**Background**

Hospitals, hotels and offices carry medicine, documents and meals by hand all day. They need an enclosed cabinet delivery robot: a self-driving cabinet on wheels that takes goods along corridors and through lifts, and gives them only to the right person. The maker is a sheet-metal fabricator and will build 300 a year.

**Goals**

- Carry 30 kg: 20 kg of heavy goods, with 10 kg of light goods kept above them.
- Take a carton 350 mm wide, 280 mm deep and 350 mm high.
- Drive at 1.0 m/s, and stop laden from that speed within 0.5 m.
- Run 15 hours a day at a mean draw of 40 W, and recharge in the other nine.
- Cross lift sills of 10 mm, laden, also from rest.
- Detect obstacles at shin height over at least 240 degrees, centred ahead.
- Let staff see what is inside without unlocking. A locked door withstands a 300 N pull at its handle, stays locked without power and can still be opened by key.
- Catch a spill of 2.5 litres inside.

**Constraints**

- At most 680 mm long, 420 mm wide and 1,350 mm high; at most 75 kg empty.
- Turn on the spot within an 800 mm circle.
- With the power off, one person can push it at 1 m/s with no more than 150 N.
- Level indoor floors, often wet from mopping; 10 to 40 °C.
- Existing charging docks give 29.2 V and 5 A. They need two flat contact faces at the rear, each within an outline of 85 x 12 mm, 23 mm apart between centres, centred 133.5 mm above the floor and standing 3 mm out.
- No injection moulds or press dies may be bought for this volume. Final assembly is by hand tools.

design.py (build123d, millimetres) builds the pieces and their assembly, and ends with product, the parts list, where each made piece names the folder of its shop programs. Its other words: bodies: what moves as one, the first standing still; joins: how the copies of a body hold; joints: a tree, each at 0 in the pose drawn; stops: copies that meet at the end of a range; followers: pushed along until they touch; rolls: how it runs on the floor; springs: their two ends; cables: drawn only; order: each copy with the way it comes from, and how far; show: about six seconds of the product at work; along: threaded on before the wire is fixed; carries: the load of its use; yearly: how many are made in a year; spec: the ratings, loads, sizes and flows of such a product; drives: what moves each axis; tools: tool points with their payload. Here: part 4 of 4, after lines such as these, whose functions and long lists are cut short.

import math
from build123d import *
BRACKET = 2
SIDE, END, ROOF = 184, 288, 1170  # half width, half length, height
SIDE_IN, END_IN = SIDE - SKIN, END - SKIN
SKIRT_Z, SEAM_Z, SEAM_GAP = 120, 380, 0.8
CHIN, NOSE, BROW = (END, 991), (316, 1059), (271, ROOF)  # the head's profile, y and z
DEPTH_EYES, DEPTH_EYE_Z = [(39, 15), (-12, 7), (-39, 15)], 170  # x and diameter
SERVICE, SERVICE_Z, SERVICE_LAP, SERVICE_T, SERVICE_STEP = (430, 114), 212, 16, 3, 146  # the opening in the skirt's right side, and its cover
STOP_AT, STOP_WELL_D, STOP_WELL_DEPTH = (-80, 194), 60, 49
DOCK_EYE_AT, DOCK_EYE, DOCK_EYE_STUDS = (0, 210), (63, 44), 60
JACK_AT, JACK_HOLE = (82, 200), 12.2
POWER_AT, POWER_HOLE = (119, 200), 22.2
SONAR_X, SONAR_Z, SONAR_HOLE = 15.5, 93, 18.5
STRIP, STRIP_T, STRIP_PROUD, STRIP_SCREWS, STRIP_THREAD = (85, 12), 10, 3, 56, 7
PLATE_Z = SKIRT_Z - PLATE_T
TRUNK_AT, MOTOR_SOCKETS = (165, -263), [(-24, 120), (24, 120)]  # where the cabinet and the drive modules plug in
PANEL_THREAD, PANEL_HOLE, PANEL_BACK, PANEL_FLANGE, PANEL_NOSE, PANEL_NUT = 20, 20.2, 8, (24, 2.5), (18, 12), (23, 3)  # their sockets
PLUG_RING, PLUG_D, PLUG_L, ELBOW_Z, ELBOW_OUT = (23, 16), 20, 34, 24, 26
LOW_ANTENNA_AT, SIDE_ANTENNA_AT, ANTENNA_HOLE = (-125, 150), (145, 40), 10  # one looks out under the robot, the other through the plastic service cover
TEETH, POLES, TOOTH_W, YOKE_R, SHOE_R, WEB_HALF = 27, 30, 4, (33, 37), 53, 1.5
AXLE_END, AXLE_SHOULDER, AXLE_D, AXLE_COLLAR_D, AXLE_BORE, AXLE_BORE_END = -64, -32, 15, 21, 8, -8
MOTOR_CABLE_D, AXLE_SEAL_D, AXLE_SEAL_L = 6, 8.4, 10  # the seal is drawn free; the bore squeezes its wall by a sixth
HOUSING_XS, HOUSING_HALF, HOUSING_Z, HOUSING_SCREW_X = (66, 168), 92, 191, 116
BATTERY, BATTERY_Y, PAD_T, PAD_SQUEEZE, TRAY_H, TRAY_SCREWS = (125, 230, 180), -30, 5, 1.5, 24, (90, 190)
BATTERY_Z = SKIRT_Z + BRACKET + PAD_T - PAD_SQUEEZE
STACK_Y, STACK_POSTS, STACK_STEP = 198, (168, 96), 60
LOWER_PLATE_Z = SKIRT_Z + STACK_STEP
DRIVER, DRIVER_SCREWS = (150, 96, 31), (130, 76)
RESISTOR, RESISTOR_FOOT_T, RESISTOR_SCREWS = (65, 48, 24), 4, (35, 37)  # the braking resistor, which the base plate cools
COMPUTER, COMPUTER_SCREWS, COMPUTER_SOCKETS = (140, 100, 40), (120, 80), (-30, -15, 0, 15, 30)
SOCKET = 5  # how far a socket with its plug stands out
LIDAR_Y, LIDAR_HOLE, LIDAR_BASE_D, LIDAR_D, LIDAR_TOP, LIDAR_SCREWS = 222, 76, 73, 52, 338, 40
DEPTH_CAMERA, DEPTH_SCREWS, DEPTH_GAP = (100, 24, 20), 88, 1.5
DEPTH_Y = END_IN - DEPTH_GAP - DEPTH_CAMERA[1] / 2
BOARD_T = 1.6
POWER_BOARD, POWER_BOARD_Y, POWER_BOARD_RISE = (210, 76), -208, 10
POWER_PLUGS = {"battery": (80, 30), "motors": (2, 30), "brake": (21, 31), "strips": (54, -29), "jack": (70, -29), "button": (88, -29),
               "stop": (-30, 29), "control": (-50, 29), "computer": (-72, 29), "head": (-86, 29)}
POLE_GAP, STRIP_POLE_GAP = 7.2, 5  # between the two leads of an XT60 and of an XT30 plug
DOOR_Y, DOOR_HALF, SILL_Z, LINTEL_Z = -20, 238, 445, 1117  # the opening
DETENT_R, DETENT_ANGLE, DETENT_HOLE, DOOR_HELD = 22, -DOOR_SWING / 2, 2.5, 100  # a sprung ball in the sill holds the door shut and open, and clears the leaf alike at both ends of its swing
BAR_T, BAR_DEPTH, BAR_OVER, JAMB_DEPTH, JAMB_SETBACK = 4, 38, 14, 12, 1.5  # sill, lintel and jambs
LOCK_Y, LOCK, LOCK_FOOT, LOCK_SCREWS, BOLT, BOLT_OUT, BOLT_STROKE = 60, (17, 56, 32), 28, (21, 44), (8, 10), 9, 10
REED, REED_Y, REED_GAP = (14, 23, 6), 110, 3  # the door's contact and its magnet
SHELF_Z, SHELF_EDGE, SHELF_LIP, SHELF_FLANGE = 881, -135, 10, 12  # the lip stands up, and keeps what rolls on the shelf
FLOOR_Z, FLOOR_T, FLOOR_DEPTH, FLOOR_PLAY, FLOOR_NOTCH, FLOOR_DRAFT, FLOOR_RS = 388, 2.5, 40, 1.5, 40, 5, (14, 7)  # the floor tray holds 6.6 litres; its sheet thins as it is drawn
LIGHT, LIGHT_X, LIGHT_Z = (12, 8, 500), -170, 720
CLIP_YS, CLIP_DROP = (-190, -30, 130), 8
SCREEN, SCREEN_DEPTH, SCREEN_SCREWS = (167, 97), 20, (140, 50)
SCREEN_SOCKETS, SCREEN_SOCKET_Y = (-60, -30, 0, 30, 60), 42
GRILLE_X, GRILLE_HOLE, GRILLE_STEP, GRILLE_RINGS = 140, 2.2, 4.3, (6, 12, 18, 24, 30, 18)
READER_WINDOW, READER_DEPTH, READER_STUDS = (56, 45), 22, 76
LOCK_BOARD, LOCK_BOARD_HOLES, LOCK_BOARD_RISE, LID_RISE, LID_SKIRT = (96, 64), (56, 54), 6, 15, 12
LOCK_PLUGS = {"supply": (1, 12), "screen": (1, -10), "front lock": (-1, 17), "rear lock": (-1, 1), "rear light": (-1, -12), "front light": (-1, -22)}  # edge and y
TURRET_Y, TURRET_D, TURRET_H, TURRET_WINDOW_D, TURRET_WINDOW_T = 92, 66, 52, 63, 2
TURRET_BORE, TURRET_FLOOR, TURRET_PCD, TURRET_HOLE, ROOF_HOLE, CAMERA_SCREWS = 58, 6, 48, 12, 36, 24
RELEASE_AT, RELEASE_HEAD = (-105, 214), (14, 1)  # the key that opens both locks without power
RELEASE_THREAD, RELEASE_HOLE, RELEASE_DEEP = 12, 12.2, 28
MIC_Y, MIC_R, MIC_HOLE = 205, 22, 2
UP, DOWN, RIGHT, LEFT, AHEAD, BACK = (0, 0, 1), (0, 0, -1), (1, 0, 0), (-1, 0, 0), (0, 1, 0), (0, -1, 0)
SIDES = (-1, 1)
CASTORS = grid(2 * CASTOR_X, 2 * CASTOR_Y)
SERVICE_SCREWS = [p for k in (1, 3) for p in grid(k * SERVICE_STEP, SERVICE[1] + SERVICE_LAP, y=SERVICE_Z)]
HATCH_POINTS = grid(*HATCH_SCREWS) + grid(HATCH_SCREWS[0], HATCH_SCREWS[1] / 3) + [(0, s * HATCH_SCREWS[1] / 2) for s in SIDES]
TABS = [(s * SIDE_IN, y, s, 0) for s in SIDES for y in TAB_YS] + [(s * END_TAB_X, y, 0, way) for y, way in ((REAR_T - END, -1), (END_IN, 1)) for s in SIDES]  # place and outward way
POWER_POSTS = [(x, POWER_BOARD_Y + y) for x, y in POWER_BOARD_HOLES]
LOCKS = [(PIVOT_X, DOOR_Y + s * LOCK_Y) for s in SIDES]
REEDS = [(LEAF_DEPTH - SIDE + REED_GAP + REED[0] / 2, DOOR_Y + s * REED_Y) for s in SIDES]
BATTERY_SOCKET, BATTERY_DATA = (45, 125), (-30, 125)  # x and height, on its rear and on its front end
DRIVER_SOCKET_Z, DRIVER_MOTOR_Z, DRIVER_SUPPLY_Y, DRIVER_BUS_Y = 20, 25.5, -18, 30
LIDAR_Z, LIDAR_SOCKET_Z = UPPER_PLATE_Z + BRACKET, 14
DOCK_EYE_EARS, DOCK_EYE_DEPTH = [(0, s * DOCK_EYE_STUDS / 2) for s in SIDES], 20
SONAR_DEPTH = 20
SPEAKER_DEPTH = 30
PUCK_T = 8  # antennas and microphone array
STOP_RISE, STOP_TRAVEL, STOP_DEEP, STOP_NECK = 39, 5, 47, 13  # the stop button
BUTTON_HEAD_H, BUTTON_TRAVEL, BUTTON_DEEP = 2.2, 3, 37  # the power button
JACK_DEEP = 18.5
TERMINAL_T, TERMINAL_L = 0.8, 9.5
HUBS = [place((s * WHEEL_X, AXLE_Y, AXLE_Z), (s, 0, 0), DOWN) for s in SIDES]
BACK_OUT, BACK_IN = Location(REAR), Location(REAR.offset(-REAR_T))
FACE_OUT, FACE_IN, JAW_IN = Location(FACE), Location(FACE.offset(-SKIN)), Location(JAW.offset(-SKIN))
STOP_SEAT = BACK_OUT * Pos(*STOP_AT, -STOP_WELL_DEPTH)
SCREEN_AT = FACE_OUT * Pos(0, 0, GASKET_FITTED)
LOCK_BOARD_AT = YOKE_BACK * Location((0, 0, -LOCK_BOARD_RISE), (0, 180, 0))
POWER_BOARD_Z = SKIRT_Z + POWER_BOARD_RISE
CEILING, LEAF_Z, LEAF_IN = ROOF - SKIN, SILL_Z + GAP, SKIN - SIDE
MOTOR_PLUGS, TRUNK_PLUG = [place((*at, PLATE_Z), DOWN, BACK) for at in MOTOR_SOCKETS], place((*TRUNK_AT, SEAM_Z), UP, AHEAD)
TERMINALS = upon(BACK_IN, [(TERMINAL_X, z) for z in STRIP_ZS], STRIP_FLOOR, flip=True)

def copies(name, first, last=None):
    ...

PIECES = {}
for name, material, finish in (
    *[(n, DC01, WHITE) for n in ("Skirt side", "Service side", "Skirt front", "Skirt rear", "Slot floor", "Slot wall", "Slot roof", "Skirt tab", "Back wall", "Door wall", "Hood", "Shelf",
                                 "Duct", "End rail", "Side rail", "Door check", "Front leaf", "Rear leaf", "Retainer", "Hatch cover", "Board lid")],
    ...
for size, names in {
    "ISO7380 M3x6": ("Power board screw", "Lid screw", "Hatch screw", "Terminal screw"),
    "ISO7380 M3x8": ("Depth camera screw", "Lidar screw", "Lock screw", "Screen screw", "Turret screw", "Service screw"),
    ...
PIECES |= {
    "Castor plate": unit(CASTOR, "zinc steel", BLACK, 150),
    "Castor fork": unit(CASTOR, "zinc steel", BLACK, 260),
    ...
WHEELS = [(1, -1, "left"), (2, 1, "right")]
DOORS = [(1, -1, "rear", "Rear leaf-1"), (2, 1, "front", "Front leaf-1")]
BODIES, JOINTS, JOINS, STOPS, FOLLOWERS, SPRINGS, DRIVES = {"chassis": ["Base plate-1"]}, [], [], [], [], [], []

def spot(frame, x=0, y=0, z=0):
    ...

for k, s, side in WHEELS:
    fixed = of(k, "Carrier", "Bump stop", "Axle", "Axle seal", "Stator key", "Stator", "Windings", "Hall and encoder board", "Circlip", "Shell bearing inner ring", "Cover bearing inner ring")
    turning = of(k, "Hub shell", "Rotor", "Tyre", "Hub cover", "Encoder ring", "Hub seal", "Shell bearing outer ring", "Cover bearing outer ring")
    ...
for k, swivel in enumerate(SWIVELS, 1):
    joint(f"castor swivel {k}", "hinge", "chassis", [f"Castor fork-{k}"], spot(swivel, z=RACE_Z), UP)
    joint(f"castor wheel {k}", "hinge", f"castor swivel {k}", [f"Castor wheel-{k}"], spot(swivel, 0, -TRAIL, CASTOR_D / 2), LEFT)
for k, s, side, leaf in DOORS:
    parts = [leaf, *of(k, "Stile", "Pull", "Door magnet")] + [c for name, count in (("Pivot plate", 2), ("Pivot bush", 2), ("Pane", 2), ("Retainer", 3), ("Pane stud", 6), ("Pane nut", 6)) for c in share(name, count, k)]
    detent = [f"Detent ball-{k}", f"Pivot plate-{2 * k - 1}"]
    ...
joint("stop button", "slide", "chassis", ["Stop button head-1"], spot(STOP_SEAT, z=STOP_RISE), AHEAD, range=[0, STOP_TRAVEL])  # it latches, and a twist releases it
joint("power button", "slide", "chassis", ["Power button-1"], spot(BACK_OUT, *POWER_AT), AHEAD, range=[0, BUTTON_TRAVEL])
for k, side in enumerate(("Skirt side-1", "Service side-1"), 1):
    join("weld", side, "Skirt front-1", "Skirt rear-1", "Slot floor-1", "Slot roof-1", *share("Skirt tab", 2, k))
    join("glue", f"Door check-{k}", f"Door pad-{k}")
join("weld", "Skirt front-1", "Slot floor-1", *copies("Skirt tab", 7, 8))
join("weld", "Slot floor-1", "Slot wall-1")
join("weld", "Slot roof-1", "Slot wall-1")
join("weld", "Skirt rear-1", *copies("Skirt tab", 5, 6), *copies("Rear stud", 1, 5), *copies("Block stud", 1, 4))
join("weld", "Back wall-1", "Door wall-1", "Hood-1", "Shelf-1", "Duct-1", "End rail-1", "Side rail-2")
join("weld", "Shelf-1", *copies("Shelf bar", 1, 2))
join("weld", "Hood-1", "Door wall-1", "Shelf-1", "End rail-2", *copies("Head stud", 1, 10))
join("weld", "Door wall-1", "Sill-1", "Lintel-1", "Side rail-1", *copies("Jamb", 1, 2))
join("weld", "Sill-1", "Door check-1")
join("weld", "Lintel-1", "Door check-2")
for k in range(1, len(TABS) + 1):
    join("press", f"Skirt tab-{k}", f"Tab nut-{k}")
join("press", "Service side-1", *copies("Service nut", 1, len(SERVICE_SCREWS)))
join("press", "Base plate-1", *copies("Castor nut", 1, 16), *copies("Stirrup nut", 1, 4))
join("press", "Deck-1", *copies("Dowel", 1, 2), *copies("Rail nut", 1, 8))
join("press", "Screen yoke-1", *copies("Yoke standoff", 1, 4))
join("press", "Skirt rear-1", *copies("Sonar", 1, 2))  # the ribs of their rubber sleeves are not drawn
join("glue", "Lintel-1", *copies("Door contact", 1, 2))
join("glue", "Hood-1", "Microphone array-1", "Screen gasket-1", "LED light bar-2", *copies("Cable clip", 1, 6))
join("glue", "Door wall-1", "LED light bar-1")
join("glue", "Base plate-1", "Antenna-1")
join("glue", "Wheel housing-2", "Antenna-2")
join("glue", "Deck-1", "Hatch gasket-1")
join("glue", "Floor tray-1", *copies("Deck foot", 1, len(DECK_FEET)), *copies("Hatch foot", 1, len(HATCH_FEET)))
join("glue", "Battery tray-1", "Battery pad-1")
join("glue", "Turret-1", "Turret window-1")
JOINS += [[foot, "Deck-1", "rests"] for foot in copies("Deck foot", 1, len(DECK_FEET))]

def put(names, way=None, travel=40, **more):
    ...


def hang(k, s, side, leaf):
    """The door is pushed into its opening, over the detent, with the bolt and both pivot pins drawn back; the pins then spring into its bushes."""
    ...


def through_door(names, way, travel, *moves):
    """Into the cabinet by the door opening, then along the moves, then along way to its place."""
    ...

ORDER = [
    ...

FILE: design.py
    put("Motor driver-1", UP), put(copies("Driver screw", 1, 4), DOWN), put(copies("Stack standoff", 1, 4), UP), put("@computer level", UP),
    put(copies("Stack standoff", 5, 8), UP), put("@lidar level", UP), put(copies("Stack screw", 1, 4), UP),
    put(copies("Power board standoff", 1, len(POWER_POSTS)), UP), put("Power board-1", UP), put(copies("Power board screw", 1, len(POWER_POSTS)), UP),
    put("Battery tray-1", UP, 100), put(copies("Tray screw", 1, 4), UP), put("Battery pad-1", UP, 100), put(copies("Battery rod", 1, 2), UP), put(copies("Rod nut", 1, 2), UP, 210), put(copies("Rod nut", 3, 4), DOWN),
    put(copies("Rod nut", 5, 6), UP), put("Battery-1", UP, 220), put("Battery bar-1", UP), put(copies("Rod nut", 7, 8), UP),
    put(copies("Post", 1, 6), UP), put(copies("Post screw", 1, 6), DOWN), put("@skirt", UP, 320), put(copies("Tab screw", 1, len(TABS)), DOWN), put("@deck", UP), put(copies("Post screw", 7, 12), UP),
    # every plug of the base is still reached, through the hatch or the service opening; the cabinet needs only its one plug
    put("@cabinet", UP), through_door(copies("Cabinet screw", 1, 2), UP, 120, (0, 80, 0)), through_door(copies("Cabinet screw", 3, 4), UP, 120, (0, -100, 0)), through_door(copies("Cabinet screw", 5, 8), UP, 120),
    through_door("Trunk plug-1", UP, 15, (-40, 60, 0), (0, 0, 100)), through_door("Hatch cover-1", UP, 120, (0, 40, 0)), through_door(copies("Hatch screw", 1, len(HATCH_POINTS)), UP, 120, (0, 40, 0)),
    put("@floor tray", turn={"at": [0, END_IN - FLOOR_PLAY, FLOOR_Z + FLOOR_DEPTH], "axis": list(LEFT), "angle": 42}, path=[[0, -81, 0], [0, 0, 58], [-2.2 * SIDE, 0, 0]]),
    *[hang(*leaf) for leaf in DOORS], put("Service cover-1", RIGHT), put(copies("Service screw", 1, len(SERVICE_SCREWS)), RIGHT),
]


# ---------------------------------------------------------------- cables
def way_through(d, corners, body="chassis"):
    """Points along straight runs between the corners, with bends of 3.5 diameters' radius."""
    p = [Vector(*c) for c in corners]
    ways = [(b - a).normalized() for a, b in zip(p, p[1:])]
    points = [(p[0], ways[0])]
    for corner, a, b in zip(p[1:], ways, ways[1:]):
        reach = 3.5 * d * math.tan(math.radians(a.get_angle(b)) / 2)
        points += [(corner - a * reach, a), (corner + b * reach, b)]
    return [[body, [round(v, 2) for v in at], [round(v, 3) for v in way]] for at, way in [*points, (p[-1], ways[-1])]]


def cable(d, colour, *corners, body="chassis"):
    return {"d": d, "finish": f"{colour} plastic", "through": way_through(d, corners, body)}


def plug(name, z=POWER_BOARD_Z + BOARD_T, pole=0):
    """A point on, or over, a plug of the power board."""
    x, y = POWER_PLUGS[name]
    return x + pole * (STRIP_POLE_GAP if name == "strips" else POLE_GAP) / 2, POWER_BOARD_Y + y, z


def to_computer(s, socket, lane, z, swing):
    """Forward beside the battery, and round into one of the computer's sockets."""
    y, low = STACK_Y + COMPUTER_SOCKETS[socket], COMPUTER_PLUG_Z
    return [(s * lane, -130, z), (s * lane, 80, z), (s * swing, 130, low), (s * swing, y, low), (s * (COMPUTER[0] / 2 + SOCKET), y, low)]


def from_computer(s, socket, swing):
    return to_computer(s, socket, 0, 0, swing)[:2:-1]


def lock_plug(name, out):
    edge, y = LOCK_PLUGS[name]
    return [spot(LOCK_BOARD_AT, edge * (LOCK_BOARD[0] / 2 + x), y, BOARD_T + 2) for x in (-1, out)]


def screen_plug(socket, row, out):
    return [spot(SCREEN_AT, SCREEN_SOCKETS[socket], row * SCREEN_SOCKET_Y, -SCREEN_DEPTH - z) for z in (SOCKET, out)]


def trunk(shift):
    """From its plug up the duct, and forward through the clips under the roof."""
    x, y = TRUNK_AT[0] + shift, TRUNK_AT[1]
    return [(x, y, SEAM_Z + PLUG_L), (x, y, CEILING - CLIP_DROP), (x, CLIP_YS[-1] + 35, CEILING - CLIP_DROP)]


def along_lintel(shift, drop, y):
    x, z = LIGHT_X + 20 + shift, CEILING - CLIP_DROP - drop
    return [(x, CLIP_YS[-1] + 35, z), (x, y, z)]


def motor_cable(k, s, side):
    """From its plug under the base plate, in a slack bow, into the axle."""
    fixed = way_through(MOTOR_CABLE_D, [spot(MOTOR_PLUGS[k - 1], ELBOW_OUT + out, 0, ELBOW_Z) for out in (0, 10)])
    moving = way_through(MOTOR_CABLE_D, [spot(HUBS[k - 1], z=AXLE_END - 8), spot(HUBS[k - 1], z=-30)], f"{side} suspension")
    return {"d": MOTOR_CABLE_D, "finish": "black rubber", "through": fixed + moving}


def motor_leads(k, s, side):
    """Three phases and the sensors' lead, from the cable's sheath out through the axle's slot."""
    coils = YOKE_R[1] + 0.5
    leads = (("yellow", -2.1, coils), ("green", -0.7, coils), ("blue", 0.7, coils), ("grey", 2.1, 17))
    return [cable(1.3, colour, *[spot(HUBS[k - 1], x, y, z) for x, z in ((0, -30), (0, high), (r, high))], body=f"{side} suspension")
            for colour, y, r in leads for high in [-11 if r > 20 else -14.5]]


BATTERY_END, BATTERY_PLUG_Z = BATTERY_Y - BATTERY[1] / 2 - SOCKET, BATTERY_Z + BATTERY_SOCKET[1]
DRIVER_END, DRIVER_PLUG_Z = DRIVER[0] / 2 + SOCKET, SKIRT_Z + DRIVER_SOCKET_Z
COMPUTER_BACK, COMPUTER_PLUG_Z = STACK_Y - COMPUTER[1] / 2 - SOCKET, LOWER_PLATE_Z + BRACKET + COMPUTER[2] / 2

UNDER_DECK, RESISTOR_LEAD_Z, RELEASE_Z = SEAM_Z - PANEL_BACK, PLATE_Z - RESISTOR[2] / 2, ROOF - RELEASE_DEEP + 5
LOCK_LEAD_Z, LIGHT_TOP = LINTEL_Z + BAR_T + 20, LIGHT_Z + LIGHT[2] / 2
CABLES = [
    *[cable(4, colour, (BATTERY_SOCKET[0] + pole * POLE_GAP / 2, BATTERY_END, BATTERY_PLUG_Z), (BATTERY_SOCKET[0] + pole * POLE_GAP / 2, plug("battery")[1] - 4, BATTERY_PLUG_Z),
            plug("battery", 165, pole), plug("battery", pole=pole)) for colour, pole in (("black", -1), ("red", 1))],
    *[cable(4, colour, plug("motors", pole=pole), plug("motors", 212 - 3 * pole, pole), (74, -160, 212 - 3 * pole), (74, 108, 212 - 3 * pole), (112 - 3 * pole, 146, DRIVER_PLUG_Z),
            (112 - 3 * pole, STACK_Y + DRIVER_SUPPLY_Y - pole * POLE_GAP / 2, DRIVER_PLUG_Z), (DRIVER_END, STACK_Y + DRIVER_SUPPLY_Y - pole * POLE_GAP / 2, DRIVER_PLUG_Z)) for colour, pole in (("black", -1), ("red", 1))],
    cable(4, "white", (RESISTOR[0] / 2, POWER_BOARD_Y, RESISTOR_LEAD_Z), (50, POWER_BOARD_Y, RESISTOR_LEAD_Z), (50, 26 - END, RESISTOR_LEAD_Z), (50, 26 - END, 186), plug("brake", 186), plug("brake")),
    cable(3, "grey", (BATTERY_DATA[0], BATTERY_Y + BATTERY[1] / 2 + SOCKET, BATTERY_PLUG_Z), *[(BATTERY_DATA[0], 116, z) for z in (BATTERY_PLUG_Z, COMPUTER_PLUG_Z)], (BATTERY_DATA[0], COMPUTER_BACK, COMPUTER_PLUG_Z)),
    *[cable(MOTOR_CABLE_D, "black", (x, STACK_Y - DRIVER[1] / 2 - SOCKET, SKIRT_Z + DRIVER_MOTOR_Z), (x, y, SKIRT_Z + DRIVER_MOTOR_Z), (x, y, PLATE_Z + PANEL_BACK)) for x, y in MOTOR_SOCKETS],
    *[motor_cable(*wheel) for wheel in WHEELS],
    *[lead for wheel in WHEELS for lead in motor_leads(*wheel)],
    *[cable(2.4, colour, spot(t, TERMINAL_L, 0, 2), spot(t, 21 + 3 * pole, 0, 2), spot(t, 21 + 3 * pole, 0, 22), (*spot(t, 21 + 3 * pole, 0, 22)[:2], 168 - 2 * pole),
            plug("strips", 168 - 2 * pole, pole), plug("strips", pole=pole))
      for colour, pole, t in zip(("red", "black"), (1, -1), TERMINALS)],
    cable(3.5, "black", spot(BACK_OUT, *JACK_AT, -JACK_DEEP), spot(BACK_OUT, *JACK_AT, -45), plug("jack", 175), plug("jack")),
    cable(3.5, "black", spot(BACK_OUT, *POWER_AT, -BUTTON_DEEP), spot(BACK_OUT, *POWER_AT, -62), plug("button", 175), plug("button")),
    cable(3.5, "yellow", spot(STOP_SEAT, 5, z=-STOP_DEEP), spot(STOP_SEAT, 5, z=-STOP_DEEP - 32), (plug("stop")[0], -160, STOP_AT[1]), plug("stop", 165), plug("stop")),
    cable(3.5, "yellow", spot(STOP_SEAT, -5, z=-STOP_DEEP), spot(STOP_SEAT, -5, z=-STOP_DEEP - 32), (-100, -130, 200), (-100, 110, 200), (-108, 146, DRIVER_PLUG_Z),
          (-108, STACK_Y + DRIVER_SUPPLY_Y, DRIVER_PLUG_Z), (-DRIVER_END, STACK_Y + DRIVER_SUPPLY_Y, DRIVER_PLUG_Z)),
    cable(4, "black", plug("computer"), plug("computer", 155), (-62, -179, 180), (-62, -179, 235), (82, -168, 235), *to_computer(1, 0, 82, 235, 104)[1:]),
    cable(3.5, "grey", plug("control"), plug("control", 228), (88, -174, 228), *to_computer(1, 2, 88, 228, 116)[1:]),
    cable(5, "black", plug("head"), plug("head", 155), (-100, -179, 180), (-100, -179, 300), (TRUNK_AT[0] - 3, -215, 300), (TRUNK_AT[0] - 3, TRUNK_AT[1], 320), (TRUNK_AT[0] - 3, TRUNK_AT[1], UNDER_DECK)),
    cable(5, "blue", *to_computer(1, 1, 94, 240, 110)[::-1], (TRUNK_AT[0] + 3, -200, 240), (TRUNK_AT[0] + 3, TRUNK_AT[1], 270), (TRUNK_AT[0] + 3, TRUNK_AT[1], UNDER_DECK)),
    cable(5, "black", *trunk(3), spot(LOCK_BOARD_AT, 85, LOCK_PLUGS["supply"][1], 45), *lock_plug("supply", 37)[::-1]),
    cable(5, "blue", *trunk(-3), *screen_plug(0, 1, 50)[::-1]),
    cable(3.5, "black", *from_computer(1, 3, 104), (104, LIDAR_Y, LIDAR_Z + LIDAR_SOCKET_Z), (LIDAR_BASE_D / 2 + SOCKET, LIDAR_Y, LIDAR_Z + LIDAR_SOCKET_Z)),
    cable(3.5, "grey", *from_computer(1, 4, 104), (104, STACK_Y + DRIVER_BUS_Y, DRIVER_PLUG_Z), (DRIVER_END, STACK_Y + DRIVER_BUS_Y, DRIVER_PLUG_Z)),
    cable(3.5, "black", spot(BACK_IN, *DOCK_EYE_AT, -DOCK_EYE_DEPTH - SOCKET), spot(BACK_IN, *DOCK_EYE_AT, -55), (-76, -165, 250), *to_computer(-1, 0, 76, 250, 104)[1:]),
    *[cable(3, "grey", spot(BACK_OUT, s * SONAR_X, SONAR_Z, -SONAR_DEPTH), spot(BACK_OUT, s * SONAR_X, SONAR_Z, -32), (s * SONAR_X, 32 - END, 172), (-30 + 3 * s, -215, 240 + 3 * s),
            (-86 - 3 * s, -165, 240 + 3 * s), *to_computer(-1, socket, 86 + 3 * s, 240 + 3 * s, 113 + 3 * s)[1:]) for s, socket in ((-1, 1), (1, 2))],
    cable(3.5, "black", *from_computer(-1, 4, 104), (-104, DEPTH_Y, DEPTH_EYE_Z), (-DEPTH_CAMERA[0] / 2 - SOCKET, DEPTH_Y, DEPTH_EYE_Z)),
    cable(2, "black", *from_computer(-1, 3, 125), (*LOW_ANTENNA_AT, 165), (*LOW_ANTENNA_AT, PLATE_Z)),
    cable(2, "black", (SIDE_ANTENNA_AT[0] - 15, SIDE_ANTENNA_AT[1], HOUSING_Z + 3), (105, SIDE_ANTENNA_AT[1], HOUSING_Z + 3), (105, 104, COMPUTER_PLUG_Z - 4),
          (-BATTERY_DATA[0], 104, COMPUTER_PLUG_Z), (-BATTERY_DATA[0], COMPUTER_BACK, COMPUTER_PLUG_Z)),
    cable(3.5, "black", *lock_plug("screen", 18), spot(LOCK_BOARD_AT, 66, -22, 38), *screen_plug(0, -1, 38)[::-1]),
    *[cable(2.5, "black", *screen_plug(socket, 1, 45), spot(FACE_IN, s * GRILLE_X, 0, -SPEAKER_DEPTH - 25), spot(FACE_IN, s * GRILLE_X, 0, -SPEAKER_DEPTH)) for s, socket in ((-1, 1), (1, 3))],
    cable(3, "black", *screen_plug(1, -1, 40), spot(JAW_IN, z=-READER_DEPTH - 30), spot(JAW_IN, z=-READER_DEPTH - SOCKET)),
    cable(3, "black", *screen_plug(2, 1, 30), (0, TURRET_Y, 1140), (0, TURRET_Y, ROOF + TURRET_FLOOR)),
    cable(2.5, "black", *screen_plug(3, -1, 75), (-10, MIC_Y, 1120), (-10, MIC_Y, CEILING - PUCK_T)),
    *[cable(3, "grey", *lock_plug(f"{side} lock", 40 + 3 * s), *along_lintel(-2 * s - 2, 2, y + 35), (x + 35, y, LOCK_LEAD_Z), (x + LOCK[0] / 2, y, LOCK_LEAD_Z)) for (_, s, side, _), (x, y) in zip(DOORS, LOCKS)],
    *[cable(2, "white", (x + REED[0] / 2, y, LINTEL_Z - 3), (x + 19, y, LINTEL_Z - 3), (x + 19, y, LOCK_LEAD_Z - 8), (x + 19, lock_y, LOCK_LEAD_Z - 8), (lock_x + LOCK[0] / 2, lock_y, LOCK_LEAD_Z - 8))
      for (x, y), (lock_x, lock_y) in zip(REEDS, LOCKS)],
    *[cable(3, "black", (RELEASE_AT[0] - 2 * s, RELEASE_AT[1] - RELEASE_THREAD / 2, RELEASE_Z), (RELEASE_AT[0] - 2 * s, y - 18, RELEASE_Z), (x + LOCK[0] / 2, y - 18, RELEASE_Z)) for s, (x, y) in zip(SIDES, LOCKS)],
    cable(2.5, "white", *lock_plug("rear light", 30), *along_lintel(4, -2, 20 - END), (LIGHT_X, 4 - END_IN, 1100), (LIGHT_X, 4 - END_IN, LIGHT_TOP)),
    cable(2.5, "white", *lock_plug("front light", 50), (LIGHT_X, END_IN - 4, 1020), (LIGHT_X, END_IN - 4, LIGHT_TOP)),
]


def swivels(rear, front):
    """The castors swing round to trail as the robot sets off."""
    return {f"castor swivel {k}": (front if y > 0 else rear) * math.copysign(1, x * y) for k, (x, y) in enumerate(CASTORS, 1)}


product = {
    "name": "Enclosed cabinet delivery robot",
    "yearly": 300,
    "pieces": PIECES,
    "bodies": BODIES,
    "joins": JOINS,
    "joints": JOINTS,
    "stops": STOPS,
    "followers": FOLLOWERS,
    "springs": SPRINGS,
    "drives": DRIVES,
    "rolls": {"along": list(AHEAD), "wheels": [[f"{side} wheel", f"Tyre-{k}"] for k, _, side in WHEELS] + [[f"castor wheel {k}", f"Castor wheel-{k}"] for k in range(1, 5)]},
    "tools": [{"on": "Shelf-1", "at": [0, 0, SHELF_Z], "payload_kg": 10}, {"on": "Floor tray-1", "at": [0, 0, FLOOR_Z + FLOOR_T], "payload_kg": 20}],
    "carries": [{"on": ["Shelf-1"], "newtons": 100}, {"on": ["Floor tray-1"], "newtons": 200}],
    # 25.6 V, 20 A: battery > red and black 4 mm2 > power board, 30 A fuse. The strips and the jack charge it through diodes, at 29.2 V and 5 A.
    #   The battery's gauge tells the computer its charge, current and temperature (short grey cable).
    # Motor rail, 25.6 V, 20 A peak: two relays in series > red and black 4 mm2 > dual driver > socket and plug > one cable for each hub motor (phases of 10 A peak, Hall sensors, encoder).
    #   The main relay closes first, and charges the driver through 10 ohm at 2.6 A; the other then bridges that resistor.
    #   One NC contact of the stop button feeds both coils (short yellow cable); the other goes to the driver's stop input (long yellow cable), which brakes the motors and then shorts them.
    #   The computer enables each relay, and reads the motor rail, the stop contact, the strips and the jack (long grey cable): it finds a welded contact, and knows when it is docked.
    #   A charger in the jack holds both relays off.
    #   Dropped, the main relay lays 1.5 ohm across the driver's supply (white cable), at 17 A. Switched off, the robot is pushed at 1 m/s with 110 N, and puts 65 W into that 100 W resistor.
    # Logic rail, 25.6 V, 2 A: 5 A fuse > power button > two step-down converters.
    # 12 V, 2 A: computer (black cable), and through it the driver's logic (with CAN, in one grey cable).
    # 12 V, 2 A: black trunk, by the plug in the deck > lock board > screen, both lock motors, both light bars.
    #   Each lock's state switch is in series with its door's reed contact (white cable), and the fifth core of its grey cable taps the point between them.
    #   So the lock board sees a door shut while its bolt is drawn: a bolt is thrown only behind a shut door, and the robot drives only with both thrown.
    # 5 V, 1.5 A: the computer's ports > lidar, depth camera, docking camera, two sonars. The computer has both antennas, and commands the screen by the blue trunk.
    # The screen feeds and reads the code reader, roof camera, microphones and both speakers, and commands the lock board by RS-485.
    "cables": CABLES,
    "order": ORDER,
    "show": [
        {"move": {"roll": 150, **swivels(180, 0)}, "seconds": 0.7},
        {"move": {"roll": 700}, "seconds": 1.2},
        {"move": {"rear lock": BOLT_STROKE, "front lock": BOLT_STROKE}, "light": True, "seconds": 0.4},
        {"move": {"rear door": DOOR_HELD, "front door": DOOR_HELD}, "light": True, "seconds": 1.4},
        {"move": {"rear door": 0, "front door": 0}, "light": True, "seconds": 1.2},
        {"move": {"rear lock": 0, "front lock": 0}, "seconds": 0.4},
        {"move": {"roll": 550, **swivels(0, 180)}, "seconds": 0.7},
        {"move": {"roll": -150}, "seconds": 1.4},
    ],
    "spec": {"size": [2 * SIDE + SERVICE_T, STRIP_PROUD + END + NOSE[0], ROOF + TURRET_H], "grams": 66000, "volts": 25.6, "watts": 40, "run_hours": 15},
}
